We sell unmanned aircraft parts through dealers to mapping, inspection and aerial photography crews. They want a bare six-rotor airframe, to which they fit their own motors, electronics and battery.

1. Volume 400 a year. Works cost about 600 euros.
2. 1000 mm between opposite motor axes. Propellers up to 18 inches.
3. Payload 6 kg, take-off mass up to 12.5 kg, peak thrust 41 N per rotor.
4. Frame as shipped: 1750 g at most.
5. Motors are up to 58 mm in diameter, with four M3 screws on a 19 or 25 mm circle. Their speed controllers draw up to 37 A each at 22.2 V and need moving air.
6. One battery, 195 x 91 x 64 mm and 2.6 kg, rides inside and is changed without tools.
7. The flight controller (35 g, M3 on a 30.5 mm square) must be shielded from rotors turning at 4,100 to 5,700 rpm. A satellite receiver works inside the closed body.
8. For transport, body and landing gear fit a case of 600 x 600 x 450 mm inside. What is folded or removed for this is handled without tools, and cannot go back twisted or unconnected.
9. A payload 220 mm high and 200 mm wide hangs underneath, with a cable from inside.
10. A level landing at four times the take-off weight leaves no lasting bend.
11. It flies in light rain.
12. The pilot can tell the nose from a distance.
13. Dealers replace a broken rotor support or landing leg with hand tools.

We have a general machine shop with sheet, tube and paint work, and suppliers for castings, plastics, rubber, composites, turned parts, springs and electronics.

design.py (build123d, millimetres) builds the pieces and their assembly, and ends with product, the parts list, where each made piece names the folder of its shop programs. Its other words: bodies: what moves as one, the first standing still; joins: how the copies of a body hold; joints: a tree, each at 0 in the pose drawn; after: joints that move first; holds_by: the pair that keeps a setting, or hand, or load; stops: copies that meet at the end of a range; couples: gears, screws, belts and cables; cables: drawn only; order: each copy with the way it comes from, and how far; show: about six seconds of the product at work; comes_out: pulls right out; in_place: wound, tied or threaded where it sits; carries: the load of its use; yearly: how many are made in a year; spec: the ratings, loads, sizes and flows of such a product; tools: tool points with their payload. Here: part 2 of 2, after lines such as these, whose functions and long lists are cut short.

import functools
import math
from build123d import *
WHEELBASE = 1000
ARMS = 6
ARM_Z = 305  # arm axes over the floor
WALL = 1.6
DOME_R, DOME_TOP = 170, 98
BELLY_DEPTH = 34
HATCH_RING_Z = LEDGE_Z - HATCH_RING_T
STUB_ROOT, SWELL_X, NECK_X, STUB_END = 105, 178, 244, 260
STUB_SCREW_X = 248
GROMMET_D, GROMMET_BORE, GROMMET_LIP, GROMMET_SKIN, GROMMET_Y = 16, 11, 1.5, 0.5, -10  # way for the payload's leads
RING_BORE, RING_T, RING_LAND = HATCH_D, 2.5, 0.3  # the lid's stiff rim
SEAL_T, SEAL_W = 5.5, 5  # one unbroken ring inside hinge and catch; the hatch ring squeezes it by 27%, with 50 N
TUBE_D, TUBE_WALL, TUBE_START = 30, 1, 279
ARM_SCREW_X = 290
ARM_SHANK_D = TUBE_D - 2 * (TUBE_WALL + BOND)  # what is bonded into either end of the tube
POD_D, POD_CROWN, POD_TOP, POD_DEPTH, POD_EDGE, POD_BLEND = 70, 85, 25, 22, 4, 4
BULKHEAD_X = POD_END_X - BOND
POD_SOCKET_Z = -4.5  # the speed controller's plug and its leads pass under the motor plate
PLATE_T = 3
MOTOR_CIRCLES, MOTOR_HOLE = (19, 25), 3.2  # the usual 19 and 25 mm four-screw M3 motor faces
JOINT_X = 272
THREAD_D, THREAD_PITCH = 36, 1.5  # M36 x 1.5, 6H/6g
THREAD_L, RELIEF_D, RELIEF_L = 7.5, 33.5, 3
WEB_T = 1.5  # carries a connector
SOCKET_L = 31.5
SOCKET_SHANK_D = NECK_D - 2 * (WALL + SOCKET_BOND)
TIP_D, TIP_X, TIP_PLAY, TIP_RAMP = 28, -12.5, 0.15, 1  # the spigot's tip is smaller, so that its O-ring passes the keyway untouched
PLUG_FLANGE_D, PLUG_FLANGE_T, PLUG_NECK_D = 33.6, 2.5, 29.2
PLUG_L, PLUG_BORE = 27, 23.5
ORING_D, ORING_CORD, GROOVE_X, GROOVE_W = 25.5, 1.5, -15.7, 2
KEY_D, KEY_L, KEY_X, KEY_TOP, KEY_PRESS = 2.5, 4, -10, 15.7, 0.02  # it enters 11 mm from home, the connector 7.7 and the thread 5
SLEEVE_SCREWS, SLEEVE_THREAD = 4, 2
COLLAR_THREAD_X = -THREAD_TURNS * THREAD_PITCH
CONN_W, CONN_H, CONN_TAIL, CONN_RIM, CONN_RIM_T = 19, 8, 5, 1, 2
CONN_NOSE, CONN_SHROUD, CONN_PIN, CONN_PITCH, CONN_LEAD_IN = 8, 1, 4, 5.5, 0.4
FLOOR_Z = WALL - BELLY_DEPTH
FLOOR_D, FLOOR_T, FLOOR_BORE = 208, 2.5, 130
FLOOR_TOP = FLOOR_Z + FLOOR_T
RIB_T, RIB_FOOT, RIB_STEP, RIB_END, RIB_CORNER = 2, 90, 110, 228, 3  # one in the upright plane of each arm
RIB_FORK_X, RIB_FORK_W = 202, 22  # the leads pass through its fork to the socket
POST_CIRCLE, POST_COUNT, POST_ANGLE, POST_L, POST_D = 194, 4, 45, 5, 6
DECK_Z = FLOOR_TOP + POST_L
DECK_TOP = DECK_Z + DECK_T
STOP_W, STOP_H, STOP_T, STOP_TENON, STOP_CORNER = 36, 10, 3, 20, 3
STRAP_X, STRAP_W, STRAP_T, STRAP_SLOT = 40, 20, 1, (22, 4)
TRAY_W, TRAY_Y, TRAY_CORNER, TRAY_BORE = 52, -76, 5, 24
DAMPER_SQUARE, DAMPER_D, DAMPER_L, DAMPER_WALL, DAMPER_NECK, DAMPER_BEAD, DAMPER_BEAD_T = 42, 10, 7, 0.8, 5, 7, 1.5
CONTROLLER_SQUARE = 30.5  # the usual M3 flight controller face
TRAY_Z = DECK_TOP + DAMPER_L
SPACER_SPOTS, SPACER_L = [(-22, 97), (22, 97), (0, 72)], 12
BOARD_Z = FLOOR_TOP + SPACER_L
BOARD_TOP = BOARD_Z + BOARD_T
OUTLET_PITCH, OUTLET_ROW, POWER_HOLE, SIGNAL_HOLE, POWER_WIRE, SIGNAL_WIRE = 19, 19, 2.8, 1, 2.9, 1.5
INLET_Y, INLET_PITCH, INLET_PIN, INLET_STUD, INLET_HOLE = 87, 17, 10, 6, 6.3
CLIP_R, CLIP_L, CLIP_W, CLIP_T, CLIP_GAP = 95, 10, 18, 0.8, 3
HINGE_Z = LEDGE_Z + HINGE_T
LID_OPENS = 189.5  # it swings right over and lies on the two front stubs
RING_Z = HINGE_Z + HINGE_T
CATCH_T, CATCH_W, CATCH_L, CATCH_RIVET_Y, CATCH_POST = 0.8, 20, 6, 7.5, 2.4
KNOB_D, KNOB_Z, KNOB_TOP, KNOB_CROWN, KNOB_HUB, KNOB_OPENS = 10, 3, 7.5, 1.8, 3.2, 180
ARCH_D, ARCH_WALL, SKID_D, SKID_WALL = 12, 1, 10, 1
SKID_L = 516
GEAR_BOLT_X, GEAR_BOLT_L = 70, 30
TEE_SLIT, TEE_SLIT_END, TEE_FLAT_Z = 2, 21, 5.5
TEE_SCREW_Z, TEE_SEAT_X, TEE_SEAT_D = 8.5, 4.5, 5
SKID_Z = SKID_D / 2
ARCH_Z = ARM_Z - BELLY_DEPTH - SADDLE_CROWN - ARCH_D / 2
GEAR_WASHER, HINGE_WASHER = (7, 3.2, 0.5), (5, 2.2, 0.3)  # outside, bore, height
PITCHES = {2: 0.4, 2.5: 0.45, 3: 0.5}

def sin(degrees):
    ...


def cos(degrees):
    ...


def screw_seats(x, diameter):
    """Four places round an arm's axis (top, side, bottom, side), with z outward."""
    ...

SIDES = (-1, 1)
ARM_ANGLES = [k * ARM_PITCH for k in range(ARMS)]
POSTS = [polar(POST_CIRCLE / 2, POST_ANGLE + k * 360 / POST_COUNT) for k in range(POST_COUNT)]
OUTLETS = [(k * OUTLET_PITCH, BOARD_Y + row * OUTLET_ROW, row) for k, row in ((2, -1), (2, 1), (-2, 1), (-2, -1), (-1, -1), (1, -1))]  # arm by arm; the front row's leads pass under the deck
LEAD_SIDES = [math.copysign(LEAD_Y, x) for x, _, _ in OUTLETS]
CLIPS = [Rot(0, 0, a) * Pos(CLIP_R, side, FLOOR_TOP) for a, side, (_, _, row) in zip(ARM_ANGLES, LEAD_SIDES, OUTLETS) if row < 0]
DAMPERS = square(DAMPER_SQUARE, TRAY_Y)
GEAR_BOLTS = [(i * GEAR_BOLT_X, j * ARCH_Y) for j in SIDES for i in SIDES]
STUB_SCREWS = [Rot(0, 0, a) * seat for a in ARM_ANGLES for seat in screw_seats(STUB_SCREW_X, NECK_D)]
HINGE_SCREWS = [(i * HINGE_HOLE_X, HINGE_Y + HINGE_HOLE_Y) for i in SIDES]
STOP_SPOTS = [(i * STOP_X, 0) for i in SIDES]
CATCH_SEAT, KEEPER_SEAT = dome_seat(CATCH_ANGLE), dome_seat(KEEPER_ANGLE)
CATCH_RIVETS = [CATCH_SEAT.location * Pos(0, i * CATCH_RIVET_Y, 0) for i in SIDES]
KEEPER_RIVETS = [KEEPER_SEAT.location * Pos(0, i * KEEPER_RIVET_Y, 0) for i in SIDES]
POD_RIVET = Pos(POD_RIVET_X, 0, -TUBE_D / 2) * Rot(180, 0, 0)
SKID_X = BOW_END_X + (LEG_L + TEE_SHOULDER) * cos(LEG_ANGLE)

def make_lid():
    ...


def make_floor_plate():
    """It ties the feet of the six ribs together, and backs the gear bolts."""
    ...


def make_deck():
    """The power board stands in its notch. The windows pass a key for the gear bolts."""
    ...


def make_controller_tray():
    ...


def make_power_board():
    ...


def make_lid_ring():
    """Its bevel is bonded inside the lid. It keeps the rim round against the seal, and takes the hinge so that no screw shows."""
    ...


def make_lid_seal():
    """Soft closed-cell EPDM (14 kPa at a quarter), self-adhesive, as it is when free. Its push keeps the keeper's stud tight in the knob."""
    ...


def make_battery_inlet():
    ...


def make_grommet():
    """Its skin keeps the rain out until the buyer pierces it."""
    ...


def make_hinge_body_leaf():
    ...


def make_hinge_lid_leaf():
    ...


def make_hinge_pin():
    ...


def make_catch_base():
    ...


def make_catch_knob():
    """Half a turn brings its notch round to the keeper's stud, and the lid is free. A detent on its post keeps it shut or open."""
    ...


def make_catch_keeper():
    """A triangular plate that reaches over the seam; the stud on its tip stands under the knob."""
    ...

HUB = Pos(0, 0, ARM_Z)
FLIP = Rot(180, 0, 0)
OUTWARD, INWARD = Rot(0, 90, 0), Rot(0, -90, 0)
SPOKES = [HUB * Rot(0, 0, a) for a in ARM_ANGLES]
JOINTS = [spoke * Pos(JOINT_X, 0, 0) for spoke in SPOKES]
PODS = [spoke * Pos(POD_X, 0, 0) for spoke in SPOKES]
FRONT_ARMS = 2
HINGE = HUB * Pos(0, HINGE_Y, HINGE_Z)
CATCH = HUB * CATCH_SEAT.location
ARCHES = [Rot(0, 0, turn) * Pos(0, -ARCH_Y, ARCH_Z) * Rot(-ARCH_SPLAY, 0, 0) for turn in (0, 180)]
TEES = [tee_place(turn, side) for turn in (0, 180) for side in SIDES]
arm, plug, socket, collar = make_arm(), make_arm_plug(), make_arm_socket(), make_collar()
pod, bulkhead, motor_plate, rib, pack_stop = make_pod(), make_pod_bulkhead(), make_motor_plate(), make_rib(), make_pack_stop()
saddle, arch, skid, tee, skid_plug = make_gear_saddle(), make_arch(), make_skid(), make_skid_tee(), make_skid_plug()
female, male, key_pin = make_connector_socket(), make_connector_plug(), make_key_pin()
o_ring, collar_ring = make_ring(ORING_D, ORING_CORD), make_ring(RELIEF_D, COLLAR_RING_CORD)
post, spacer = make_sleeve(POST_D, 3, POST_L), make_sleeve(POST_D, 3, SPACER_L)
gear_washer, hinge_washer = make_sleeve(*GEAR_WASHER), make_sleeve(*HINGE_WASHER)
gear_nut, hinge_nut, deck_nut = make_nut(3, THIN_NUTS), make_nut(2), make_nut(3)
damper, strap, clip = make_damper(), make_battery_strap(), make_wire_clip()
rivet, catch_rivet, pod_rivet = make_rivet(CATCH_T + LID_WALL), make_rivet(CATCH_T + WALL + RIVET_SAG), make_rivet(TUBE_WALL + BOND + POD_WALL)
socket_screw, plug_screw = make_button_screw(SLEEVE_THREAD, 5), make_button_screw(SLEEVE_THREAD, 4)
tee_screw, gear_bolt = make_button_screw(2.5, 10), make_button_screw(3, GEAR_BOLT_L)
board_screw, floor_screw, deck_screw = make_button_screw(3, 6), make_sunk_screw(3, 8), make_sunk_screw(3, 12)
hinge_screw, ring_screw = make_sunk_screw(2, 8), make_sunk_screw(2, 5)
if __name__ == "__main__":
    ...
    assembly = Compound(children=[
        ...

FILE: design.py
        HUB * Pos(0, GROMMET_Y, FLOOR_Z - WALL / 2) * make_grommet(),  # Belly grommet-1
        *[spoke * Rot(90, 0, 0) * Pos(0, 0, -RIB_T / 2) * rib for spoke in SPOKES],  # Rib
        HUB * Pos(0, 0, FLOOR_Z) * make_floor_plate(),  # Floor plate-1
        *[HUB * Pos(x, y, FLOOR_TOP) * post for x, y in POSTS],  # Deck post
        *[HUB * Pos(x, y, FLOOR_TOP) * spacer for x, y in SPACER_SPOTS],  # Board spacer
        *[HUB * Pos(x, y, FLOOR_Z) * FLIP * floor_screw for x, y in SPACER_SPOTS],  # Floor screw
        *[HUB * Pos(x, y, FLOOR_Z) * FLIP * deck_screw for x, y in POSTS],  # Deck screw
        *[HUB * place * clip for place in CLIPS],  # Wire clip
        HUB * Pos(0, 0, BOARD_Z) * make_power_board(),  # Power board-1
        HUB * Pos(0, INLET_Y, BOARD_TOP) * make_battery_inlet(),  # Battery inlet-1
        *[HUB * Pos(x, y, BOARD_TOP) * board_screw for x, y in SPACER_SPOTS],  # Board screw
        HUB * Pos(0, 0, DECK_Z) * make_deck(),  # Deck-1
        *[HUB * Pos(x, y, DECK_TOP) * deck_nut for x, y in POSTS],  # Deck nut
        *[HUB * Pos(x - STOP_T / 2, y, DECK_TOP) * Plane.YZ.location * pack_stop for x, y in STOP_SPOTS],  # Pack stop
        *[HUB * Pos(i * STRAP_X, 0, DECK_Z) * strap for i in SIDES],  # Battery strap
        *[HUB * Pos(x, y, DECK_TOP + DAMPER_L / 2) * damper for x, y in DAMPERS],  # Damper
        HUB * Pos(0, TRAY_Y, TRAY_Z) * make_controller_tray(),  # Controller tray-1
        *[place * socket for place in JOINTS],  # Arm socket
        *[place * Pos(WEB_T - SOCKET_L, 0, 0) * OUTWARD * female for place in JOINTS],  # Body connector
        *[place * Pos(-THREAD_L - RELIEF_L / 2, 0, 0) * OUTWARD * collar_ring for place in JOINTS],  # Collar ring
        *[HUB * seat * socket_screw for seat in STUB_SCREWS],  # Socket screw
        *[place * arm for place in PODS[:-FRONT_ARMS]],  # White arm
        *[place * arm for place in PODS[-FRONT_ARMS:]],  # Red arm
        *[place * pod for place in PODS[:-FRONT_ARMS]],  # White pod
        *[place * pod for place in PODS[-FRONT_ARMS:]],  # Red pod
        *[place * Pos(BULKHEAD_X, 0, 0) * INWARD * bulkhead for place in PODS],  # Pod bulkhead
        *[place * motor_plate for place in PODS],  # Motor plate
        *[place * Pos(BULKHEAD_X, 0, POD_SOCKET_Z) * OUTWARD * female for place in PODS],  # Pod connector
        *[place * POD_RIVET * pod_rivet for place in PODS],  # Pod rivet
        *[place * plug for place in JOINTS],  # Arm plug
        *[place * INWARD * male for place in JOINTS],  # Arm connector
        *[place * Pos(KEY_X, 0, KEY_TOP - KEY_L) * key_pin for place in JOINTS],  # Key pin
        *[place * Pos(GROOVE_X + GROOVE_W / 2, 0, 0) * OUTWARD * o_ring for place in JOINTS],  # O-ring
        *[spoke * seat * plug_screw for spoke in SPOKES for seat in screw_seats(ARM_SCREW_X, TUBE_D)],  # Plug screw
        *[place * collar for place in JOINTS],  # Collar
        *[HUB * Pos(x, y, -BELLY_DEPTH) * FLIP * saddle for x, y in GEAR_BOLTS],  # Gear saddle
        *[place * arch for place in ARCHES],  # Arch
        *[Pos(x, y, ARCH_Z - ARCH_D / 2) * FLIP * gear_nut for x, y in GEAR_BOLTS],  # Gear nut
        *[HUB * Pos(x, y, FLOOR_TOP) * gear_washer for x, y in GEAR_BOLTS],  # Gear washer
        *[HUB * Pos(x, y, FLOOR_TOP + GEAR_WASHER[2]) * gear_bolt for x, y in GEAR_BOLTS],  # Gear bolt
        *[place * tee for place in TEES],  # Skid tee
        *[place * Pos(TEE_SEAT_X, 0, TEE_SCREW_Z) * OUTWARD * tee_screw for place in TEES],  # Tee screw
        *[Pos(i * SKID_X, 0, SKID_Z) * skid for i in SIDES],  # Skid
        *[Pos(i * SKID_X, j * SKID_L / 2, SKID_Z) * Rot(-90 * j, 0, 0) * skid_plug for j in SIDES for i in SIDES],  # Skid plug
        HINGE * make_hinge_body_leaf(),  # Hinge body leaf-1
        HINGE * make_hinge_lid_leaf(),  # Hinge lid leaf-1
        HINGE * make_hinge_pin(),  # Hinge pin-1
        *[HUB * Pos(x, y, HINGE_Z) * hinge_screw for x, y in HINGE_SCREWS],  # Hinge screw
        *[HUB * Pos(x, y, HATCH_RING_Z - WALL) * FLIP * hinge_washer for x, y in HINGE_SCREWS],  # Hinge washer
        *[HUB * Pos(x, y, HATCH_RING_Z - WALL - HINGE_WASHER[2]) * FLIP * hinge_nut for x, y in HINGE_SCREWS],  # Hinge nut
        HUB * make_lid(),  # Lid-1
        HUB * Pos(0, 0, RING_Z) * make_lid_ring(),  # Lid ring-1
        HUB * Pos(0, 0, RING_Z - SEAL_T) * make_lid_seal(),  # Lid seal-1
        *[HUB * Pos(x, y, HINGE_Z) * FLIP * ring_screw for x, y in HINGE_SCREWS],  # Ring screw
        CATCH * make_catch_base(),  # Catch base-1
        CATCH * make_catch_knob(),  # Catch knob-1
        HUB * KEEPER_SEAT.location * make_catch_keeper(),  # Catch keeper-1
        *[HUB * place * Pos(0, 0, CATCH_T) * rivet for place in KEEPER_RIVETS],  # Rivet
        *[HUB * place * Pos(0, 0, CATCH_T) * catch_rivet for place in CATCH_RIVETS],  # Catch rivet
    ])


# ---------------------------------------------------------------- product


def point(place, x=0, y=0, z=0):
    return [round(v, 3) for v in (place * Pos(x, y, z)).position]


def way(place, x=0, y=0, z=0):
    return [round(v, 5) for v in (place * Pos(x, y, z)).position - place.position]


def copies(name, last, first=1):
    return [f"{name}-{k}" for k in range(first, last + 1)]


def thread(male, d, start, end, pitch=None):
    return {"male": male, "d": d, "pitch": pitch or PITCHES[d], "from": list(start), "to": list(end)}


def sleeve_threads(x, outside, bore):
    return [thread(False, SLEEVE_THREAD, point(seat), point(seat, z=(bore - outside) / 2)) for seat in screw_seats(x - JOINT_X, outside)]


def put(names, direction, travel):
    return {"put": [names] if isinstance(names, str) else names, "from": direction, "travel": travel}


UP, DOWN = [0, 0, 1], [0, 0, -1]
NUMBERS = range(1, ARMS + 1)
TUBES, BARRELS = (copies(f"White {name}", ARMS - FRONT_ARMS) + copies(f"Red {name}", FRONT_ARMS) for name in ("arm", "pod"))
SHELL = "Body shell-1"
ARM_OFF = 30


def sleeve_screw(length, grams):
    return {"bought": f"button head socket screw M{SLEEVE_THREAD} x {length}, 10.9", "material": "steel", "finish": "blackened steel", "grams": grams,
            "threads": [thread(True, SLEEVE_THREAD, (0, 0, 0), (0, 0, -length))]}


def screws_of(name, n):
    return copies(name, SLEEVE_SCREWS * n, SLEEVE_SCREWS * (n - 1) + 1)


def screw_steps(name, n):
    return [put(screw, way(SPOKES[n - 1] * seat, z=1), 8) for screw, seat in zip(screws_of(name, n), screw_seats(0, 0))]


def socket_steps(n):
    out = way(SPOKES[n - 1], x=1)
    return [{"group": f"socket {n}", "steps": [{"put": [f"Arm socket-{n}"]}, put(f"Body connector-{n}", out, 40), put(f"Collar ring-{n}", out, 12)]},
            put(f"@socket {n}", out, 30), *screw_steps("Socket screw", n)]


def arm_steps(n):
    out, back = way(SPOKES[n - 1], x=1), way(SPOKES[n - 1], x=-1)
    on_edge = {"at": point(PODS[n - 1], z=PLATE_T / 2), "axis": out, "angle": 90}
    # The pod's socket follows the rivet, which needs its room to be set. It comes in by the outlet, leads first, and is bedded in neutral-cure silicone against rain.
    by_outlet = [way(SPOKES[n - 1], x=30), way(SPOKES[n - 1], x=12, z=-3), [0, 0, -25]]
    return [{"group": f"pod {n}", "steps": [{"put": [BARRELS[n - 1]]}, {**put(f"Motor plate-{n}", UP, 65), "turn": on_edge}, put(f"Pod bulkhead-{n}", back, 25)]},
            {"group": f"plug {n}", "steps": [{"put": [f"Arm plug-{n}"]}, put(f"Key pin-{n}", UP, 8), put(f"O-ring-{n}", back, 10),
                                             put(f"Arm connector-{n}", back, 25), put(f"Collar-{n}", out, 40)]},
            {"group": f"arm {n}", "steps": [{"put": [TUBES[n - 1]]}, put(f"@pod {n}", out, 25), put(f"Pod rivet-{n}", DOWN, 8),
                                            {"put": [f"Pod connector-{n}"], "path": by_outlet}, put(f"@plug {n}", back, 25), *screw_steps("Plug screw", n)]},
            put(f"@arm {n}", out, ARM_OFF)]


def arch_steps(n):
    tees = [put(f"Skid tee-{k}", way(TEES[k - 1], z=-1), 24) for k in (2 * n - 1, 2 * n)]
    return [{"group": f"arch {n}", "steps": [{"put": [f"Arch-{n}"]}, *tees]}, put(f"@arch {n}", DOWN, 25)]


def lead(pole, body, stations):
    """One of an arm's three wires. They lie side by side; at each station (place, rise) they run along its x, or up or down."""
    return {"d": POWER_WIRE if pole else SIGNAL_WIRE, "finish": ("red rubber", "white rubber", "black rubber")[pole + 1],
            "through": [[body, point(place, y=pole * CONN_PITCH), way(place, x=1 - abs(rise), z=rise)] for place, rise in stations]}


WIRE_BEND, WIRE_TURN = 10, 16
WIRE_Z, CLIP_Z = FLOOR_TOP + POWER_WIRE / 2 + 0.1, FLOOR_TOP + CLIP_T + CLIP_GAP / 2


def body_run(n):
    """From the board along an arm's rib to its socket: the two rear ones straight from its top, the others from its underside, under the deck and through a clip."""
    angle, side, (x, y, row) = ARM_ANGLES[n - 1], LEAD_SIDES[n - 1], OUTLETS[n - 1]
    outlet, lane = HUB * Pos(x, y, 0) * Rot(0, 0, 90 * row), SPOKES[n - 1] * Pos(0, side, 0)
    stub = [(lane * Pos(SWELL_X, 0, 0), 0), (lane * Pos(RIB_FORK_X, 0, 0), 0), (JOINTS[n - 1] * Pos(WEB_T - SOCKET_L - CONN_TAIL, 0, 0), 0)]
    if row > 0:
        return [(outlet * Pos(0, 0, BOARD_TOP), 1), (outlet * Pos(WIRE_BEND, 0, BOARD_TOP + WIRE_BEND), 0), *stub]
    corner = (x + side * sin(angle)) / cos(angle)  # how far out the run meets its lane
    floor = [HUB * Pos(x, corner * sin(angle) + side * cos(angle) + WIRE_TURN, WIRE_Z) * Rot(0, 0, -90), lane * Pos(corner + WIRE_TURN, 0, WIRE_Z),
             *[lane * Pos(CLIP_R + i * CLIP_L, 0, CLIP_Z) for i in SIDES]]
    return [(outlet * Pos(0, 0, BOARD_Z), -1), (outlet * Pos(WIRE_BEND, 0, WIRE_Z), 0), *[(place, 0) for place in floor], *stub]


def arm_run(n):
    return [(JOINTS[n - 1] * Pos(CONN_TAIL, 0, 0), 0), (PODS[n - 1] * Pos(BULKHEAD_X - CONN_TAIL, 0, POD_SOCKET_Z), 0)]


ALUMINIUM, HARD_ALUMINIUM, BLACK_ANODISED = "aluminium 6061-T6", "aluminium 7075-T6", "black anodised"
WHITE, RED = "white paint", "#d0100e paint"
POD = {"folder": "pod", "material": "PC", "inside": "#1a1a1c plastic"}
BLIND_RIVET = {"bought": "blind rivet ISO 15977 2.4 x 6, black anodised", "material": "aluminium", "finish": BLACK_ANODISED, "grams": 0.18, "set": True}  # plugged with epoxy
LAMINATE = {"material": "phenolic laminate", "finish": "#202022 plastic"}
ARM = {"folder": "arm", "material": LAMINATE["material"]}
BLACK_STEEL = {"finish": "blackened steel"}
CONNECTOR = {"material": "PA6", "finish": "black plastic", "grams": 4.5}
HINGE_NAME, BRASS = "loose-pin butt hinge 24 x 26", {"material": "brass", "finish": "brass"}
CATCH_UNIT = {"bought": "rotary case catch, 10 mm die-cast knob with detent on a stainless base, black, 100 N", **BLACK_STEEL}
SPACER = {"material": "aluminium", "finish": "plain aluminium"}

product = {
    "name": "Hexacopter airframe, 1000 mm",
    "yearly": 400,
    "pieces": {
        "Body shell": {"folder": "body_shell", "material": "PA6", "finish": WHITE},
        "Hatch ring": {"folder": "hatch_ring", **LAMINATE},
        "White arm": {**ARM, "finish": WHITE},
        "Red arm": {**ARM, "finish": RED},
        "White pod": {**POD, "finish": WHITE},
        "Red pod": {**POD, "finish": RED},
        "Pod bulkhead": {"folder": "pod_bulkhead", **LAMINATE},
        "Lid": {"folder": "lid", "material": "PC", "finish": WHITE},
        "Motor plate": {"folder": "motor_plate", **LAMINATE},
        "Floor plate": {"folder": "floor_plate", **LAMINATE},
        "Rib": {"folder": "rib", **LAMINATE},
        "Deck": {"folder": "deck", **LAMINATE},
        "Pack stop": {"folder": "pack_stop", **LAMINATE},
        "Controller tray": {"folder": "controller_tray", **LAMINATE},
        "Power board": {"folder": "power_board", "material": "FR4", "finish": "green plastic"},
        "Lid ring": {"folder": "lid_ring", "material": ALUMINIUM, "finish": "aluminium",
                     "threads": [thread(False, 2, (x, y, 0), (x, y, RING_T)) for x, y in HINGE_SCREWS]},
        "Lid seal": {"folder": "lid_seal", "material": "foam", "finish": "dark grey foam"},
        "Arm socket": {"folder": "arm_socket", "material": ALUMINIUM, "finish": BLACK_ANODISED,
                       "threads": [thread(True, THREAD_D, (0, 0, 0), (-THREAD_L, 0, 0), THREAD_PITCH), *sleeve_threads(STUB_SCREW_X, SOCKET_SHANK_D, TIP_D)]},
        "Arm plug": {"folder": "arm_plug", "material": ALUMINIUM, "finish": BLACK_ANODISED, "threads": sleeve_threads(ARM_SCREW_X, ARM_SHANK_D, PLUG_BORE)},
        "Collar": {"folder": "collar", "material": ALUMINIUM, "finish": BLACK_ANODISED,
                   "threads": [thread(False, THREAD_D, (COLLAR_THREAD_X, 0, 0), (PLUG_FLANGE_T - RELIEF_L, 0, 0), THREAD_PITCH)]},
        "Gear saddle": {"folder": "gear_saddle", "material": ALUMINIUM, "finish": BLACK_ANODISED},
        "Arch": {"folder": "arch", "material": HARD_ALUMINIUM, "finish": BLACK_ANODISED},
        "Skid": {"bought": f"roll-wrapped 3K carbon tube {SKID_D} x {SKID_D - 2 * SKID_WALL}, cut to {SKID_L}", "material": "carbon fibre", "finish": "#18181a plastic", "grams": 22},
        "Skid tee": {"folder": "skid_tee", "material": ALUMINIUM, "finish": "aluminium",
                     "threads": [thread(False, 2.5, (-TEE_SLIT / 2, 0, TEE_SCREW_Z), (-ARCH_D / 2, 0, TEE_SCREW_Z))]},
        # Every screw and nut is set in thread locker, which also seals those that pass through the shell.
        "Socket screw": sleeve_screw(5, 0.16),
        "Plug screw": sleeve_screw(4, 0.14),
        "Tee screw": {"bought": "ISO7380 M2.5x10", **BLACK_STEEL},
        "Gear bolt": {"bought": f"ISO7380 M3x{GEAR_BOLT_L}", **BLACK_STEEL},
        "Gear nut": {"bought": "ISO4035 M3", **BLACK_STEEL},  # 0.4 N m, which leaves the tube round
        "Gear washer": {"bought": "ISO7089 M3"},
        "Floor screw": {"bought": "ISO10642 M3x8"},
        "Board screw": {"bought": "ISO7380 M3x6"},
        "Deck screw": {"bought": "ISO10642 M3x12"},  # a stud: its post jams it in the floor plate before that is bonded in, and only its nut is turned later
        "Deck nut": {"bought": "ISO4032 M3"},
        "Hinge screw": {"bought": "ISO10642 M2x8"},
        "Ring screw": {"bought": "ISO10642 M2x5"},
        "Hinge washer": {"bought": "ISO7089 M2"},
        "Hinge nut": {"bought": "ISO4032 M2"},
        "Key pin": {"bought": "ISO2338 2.5x4"},
        "O-ring": {"bought": "ORING 25.5x1.5", "material": "rubber NBR"},
        "Collar ring": {"bought": "ORING 33.5x2", "material": "rubber NBR"},
        "Wire clip": {"bought": "self-adhesive flat cable clip 18 x 10", "material": "PA6", "finish": "black plastic", "grams": 0.5},
        "Deck post": {"bought": "aluminium round spacer M3 x 5, threaded, outside 6", **SPACER, "grams": 0.3, "threads": [thread(False, 3, (0, 0, 0), (0, 0, POST_L))]},
        "Board spacer": {"bought": "aluminium round spacer M3 x 12, threaded, outside 6", **SPACER, "grams": 0.7, "threads": [thread(False, 3, (0, 0, 0), (0, 0, SPACER_L))]},
        "Damper": {"bought": "hollow silicone damping ball 10 x 7, push-in, 30 Shore A, 0.5 N/mm", "material": "silicone", "finish": "blue rubber", "grams": 0.4},  # 36 Hz under 40 g
        "Belly grommet": {"bought": "rubber grommet, blind, for a 16 mm hole, 1.6 mm panel", "material": "rubber EPDM", "finish": "black rubber", "grams": 1},
        "Battery strap": {"bought": "hook-and-loop battery strap 20 x 400", "material": "fabric", "finish": "black fabric", "grams": 6},
        "Battery inlet": {"bought": "anti-spark two-pole board plug, upright, 10 mm contacts, 250 A", "material": "PA6", "finish": "black plastic", "grams": 30},
        "Body connector": {"bought": "polarised three-pole snap-in socket, 4 mm contacts, 60 A", **CONNECTOR},
        "Pod connector": {"bought": "polarised three-pole snap-in socket, 4 mm contacts, 60 A", **CONNECTOR},
        "Arm connector": {"bought": "polarised three-pole snap-in plug, 4 mm contacts, 60 A", **CONNECTOR},
        "Skid plug": {"bought": "ribbed end plug for tube dia. 10 x 1", "material": "rubber", "finish": "black rubber", "grams": 0.6},
        "Hinge body leaf": {"bought": f"{HINGE_NAME}: box leaf", **BRASS, "grams": 5.3},
        "Hinge lid leaf": {"bought": f"{HINGE_NAME}: lid leaf", **BRASS, "grams": 5},
        "Hinge pin": {"bought": f"{HINGE_NAME}: pin", **BRASS, "grams": 0.4},
        "Catch base": {**CATCH_UNIT, "material": "stainless steel", "grams": 0.8},
        "Catch knob": {**CATCH_UNIT, "material": "zinc", "grams": 1.2},
        "Catch keeper": {"bought": "keeper for rotary case catch, 17 wide, blackened stainless steel", "material": "stainless steel", **BLACK_STEEL, "grams": 1.5},
        "Rivet": {**BLIND_RIVET},
        "Catch rivet": {**BLIND_RIVET},
        "Pod rivet": {**BLIND_RIVET},  # under the tube
    },
    "bodies": {
        "frame": [SHELL],
        "lid": ["Lid-1", "Lid seal-1", "Lid ring-1", "Hinge lid leaf-1", "Catch keeper-1", *copies("Ring screw", 2), *copies("Rivet", 2)],
        "knob": ["Catch knob-1"],
        **{f"arm {n}": [TUBES[n - 1], BARRELS[n - 1], *screws_of("Plug screw", n),
                        *[f"{name}-{n}" for name in ("Motor plate", "Pod bulkhead", "Pod rivet", "Pod connector", "Arm plug", "Arm connector", "Key pin", "O-ring")]] for n in NUMBERS},
        **{f"collar {n}": [f"Collar-{n}"] for n in NUMBERS},
    },

    "joins": [
        # Every bond is a toughened two-part epoxy on sanded faces; the nylon is flamed and primed first.
        ["Hatch ring-1", SHELL, "glue"],
        ["Floor plate-1", SHELL, "glue"],
        ["Belly grommet-1", SHELL, "snap"],
        ["Lid seal-1", "Lid ring-1", "glue"],
        ["Lid ring-1", "Lid-1", "glue"],
        ["Battery inlet-1", "Power board-1", "solder"],
        ["Hinge pin-1", "Hinge body leaf-1", "press"],
        *[[name, "Deck-1", "tie"] for name in copies("Battery strap", 2)],  # looped through two slots and shut by its own hooks
        *[[name, "Deck-1", "glue"] for name in copies("Pack stop", 2)],
        *[[name, plate, "snap"] for name in copies("Damper", 4) for plate in ("Deck-1", "Controller tray-1")],
        *[[name, "Floor plate-1", "glue"] for name in copies("Wire clip", len(CLIPS))],
        *[[name, SHELL, "glue"] for name in copies("Rib", ARMS) + copies("Arm socket", ARMS)],  # the sockets cure in a six-spoke jig
        *[[name, "Floor plate-1", "glue"] for name in copies("Rib", ARMS)],
        *[[name, TUBES[n - 1], "glue"] for n in NUMBERS for name in (f"Arm plug-{n}", BARRELS[n - 1], f"Pod bulkhead-{n}")],
        *[[f"{name}-{n}", BARRELS[n - 1], "glue"] for n in NUMBERS for name in ("Motor plate", "Pod bulkhead")],  # the plate cures on a mandrel that stands in the outlet and sets it level
        *[[f"{a}-{n}", f"{b}-{n}", "snap"] for n in NUMBERS for a, b in (("Body connector", "Arm socket"), ("Arm connector", "Arm plug"), ("Pod connector", "Pod bulkhead"))],
        *[[f"Key pin-{n}", f"Arm plug-{n}", "press"] for n in NUMBERS],
        # The skids go through the tees while the epoxy is wet, which clocks them; the gear cures standing on a flat table.
        *[[f"Skid tee-{k}", f"Arch-{(k + 1) // 2}", "glue"] for k in range(1, 5)],
        *[[f"Skid tee-{k}", f"Skid-{n}", "clamp"] for k, n in ((1, 1), (2, 2), (3, 2), (4, 1))],
        *[[f"Skid plug-{k}", f"Skid-{2 - k % 2}", "press"] for k in range(1, 5)],
    ],
    "joints": [
        {"name": "lid", "type": "hinge", "on": "frame", "moves": "lid", "at": point(HINGE), "axis": [1, 0, 0], "range": [0, LID_OPENS],
         "after": {"catch": KNOB_OPENS}, "holds_by": ["Catch knob-1", "Catch keeper-1"]},
        {"name": "catch", "type": "hinge", "on": "frame", "moves": "knob", "at": point(CATCH), "axis": way(CATCH, z=1), "holds_by": ["Catch knob-1", "Catch base-1"]},
        *[{"name": f"arm {n}", "type": "slide", "on": "frame", "moves": f"arm {n}", "at": point(JOINTS[n - 1]), "axis": way(JOINTS[n - 1], x=1),
           "range": [0, ARM_OFF], "comes_out": True} for n in NUMBERS],
        *[{"name": f"collar {n}", "type": "hinge", "on": f"arm {n}", "moves": f"collar {n}", "at": point(JOINTS[n - 1]), "axis": way(JOINTS[n - 1], x=1),
           "holds_by": [f"Collar ring-{n}", f"Collar-{n}"]} for n in NUMBERS],
    ],
    # The hand turns the collar, which draws its arm home or jacks it out, and the thread lets go within four turns.
    "couples": [{"follows": f"collar {n}", "drive": f"arm {n}", "ratio": 360 / THREAD_PITCH, "between": [f"Collar-{n}", f"Arm socket-{n}"]} for n in NUMBERS],
    "stops": [
        {"joint": "lid", "at": LID_OPENS, "between": ["Lid-1", SHELL]},
        *[{"joint": f"arm {n}", "at": 0, "between": [f"Arm plug-{n}", f"Arm socket-{n}"]} for n in NUMBERS],
    ],
    # The frame weighs 1.87 kg, of which 0.14 are power board, inlet, connectors and straps.
    # At full thrust the arm's tube bears 15 MPa, the ribs 13, the hatch ring 19 and the body's skin 8; a pod rises 6 mm, and half of that in hover.
    # 22.2 V rail: from the buyer's six-cell pack through the 250 A inlet, 78 A in hover and 222 A at full thrust. Pulling that plug is the hard stop.
    # Its plus, minus and throttle wires run from the board through the coupling to the socket in the pod, where the buyer's speed controller plugs in.
    # Each lead is 50 mm longer than drawn, so that its connector can be soldered, and later drawn out and changed
    "cables": [lead(pole, body, run) for n in NUMBERS for body, run in (("frame", body_run(n)), (f"arm {n}", arm_run(n))) for pole in (-1, 0, 1)],
    "order": [
        {"put": [SHELL]},
        put("Hatch ring-1", UP, 10),
        *[{"put": [f"Rib-{n}"], "path": [way(SPOKES[n - 1], x=-RIB_END + FLOOR_D / 2), [0, 0, 90]]} for n in NUMBERS],
        {"group": "floor", "steps": [{"put": ["Floor plate-1"]},
                                     put(copies("Deck post", POST_COUNT) + copies("Board spacer", len(SPACER_SPOTS)) + copies("Wire clip", len(CLIPS)), UP, 10),
                                     put(copies("Deck screw", POST_COUNT) + copies("Floor screw", len(SPACER_SPOTS)), DOWN, 14)]},
        put("@floor", UP, 90),
        put("Belly grommet-1", DOWN, 10),
        *[step for n in NUMBERS for step in socket_steps(n)],
        put(copies("Gear washer", len(GEAR_BOLTS)), UP, 90),
        put(copies("Gear bolt", len(GEAR_BOLTS)), UP, 110),
        put(copies("Gear saddle", len(GEAR_BOLTS)), DOWN, 30),
        *arch_steps(1),
        *arch_steps(2),
        put(copies("Gear nut", len(GEAR_BOLTS)), DOWN, 20),
        put(copies("Skid", 2), [0, -1, 0], SKID_L),
        *[put(f"Tee screw-{k}", way(place, x=1), 14) for k, place in enumerate(TEES, 1)],
        put(copies("Skid plug", 2), [0, -1, 0], 12),
        put(copies("Skid plug", 4, 3), [0, 1, 0], 12),
        {"group": "board", "steps": [{"put": ["Power board-1"]}, put("Battery inlet-1", UP, 10)]},
        {"put": ["@board"], "path": [[0, 0, 10], [0, -20, 0], [0, 0, 70]]},
        put(copies("Board screw", len(SPACER_SPOTS)), UP, 80),
        put("Hinge body leaf-1", UP, 10),
        put(copies("Hinge screw", 2), UP, 12),
        *[{"put": copies(name, 2), "path": [[0, 0, -6], [0, 30, 0], [0, 0, 30]]} for name in ("Hinge washer", "Hinge nut")],
        {"group": "deck", "steps": [{"put": ["Deck-1"]}, put(copies("Pack stop", 2) + copies("Damper", 4), UP, 10), put("Controller tray-1", UP, 10),
                                    {"put": copies("Battery strap", 2), "in_place": "threaded"}]},
        put("@deck", UP, 80),
        put(copies("Deck nut", POST_COUNT), UP, 80),
        {"group": "lid", "steps": [{"put": ["Lid-1"]}, put("Catch keeper-1", way(KEEPER_SEAT.location, z=1), 10), put(copies("Rivet", 2), way(KEEPER_SEAT.location, z=1), 10),
                                   put("Lid ring-1", DOWN, 20), put("Hinge lid leaf-1", DOWN, 10), put(copies("Ring screw", 2), DOWN, 10), put("Lid seal-1", DOWN, 20)]},
        put("@lid", UP, 30),
        put("Hinge pin-1", [1, 0, 0], 30),
        put("Catch base-1", way(CATCH, x=-1), 20),
        put(copies("Catch rivet", 2), way(CATCH, z=1), 15),
        put("Catch knob-1", way(CATCH, z=1), 15),
        *[step for n in NUMBERS for step in arm_steps(n)],
    ],
    "show": [
        {"move": {"catch": KNOB_OPENS}, "seconds": 0.6},
        {"move": {"lid": LID_OPENS}, "seconds": 1.2},
        {"move": {f"arm {n}": ARM_OFF for n in NUMBERS}, "seconds": 1.2},
        {"move": {f"arm {n}": 0 for n in NUMBERS}, "seconds": 1.2},
        {"move": {"lid": 0}, "seconds": 1.2},
        {"move": {"catch": 0}, "seconds": 0.6},
    ],
    "tools": [{"on": "Floor plate-1", "at": point(HUB, z=-BELLY_DEPTH), "payload_kg": 6}],
    "carries": [{"on": copies("Gear bolt", len(GEAR_BOLTS)), "newtons": 60}, {"on": ["Deck-1"], "newtons": 25}],  # the payload's plate is nutted onto the bolts' ends; the pack
    "spec": {"grams": 1750, "volts": 22.2, "size": [WHEELBASE + POD_D, None, ARM_Z + DOME_TOP],
             "mates": [["Motor plate-1", f"PCD {MOTOR_CIRCLES[1]}"], ["Controller tray-1", f"holes {CONTROLLER_SQUARE}"]],
             "loads": [{"on": "Motor plate-1", "newtons": 41, "way": UP, "at": point(PODS[0])}]},  # twice the hover thrust at 12.5 kg
}
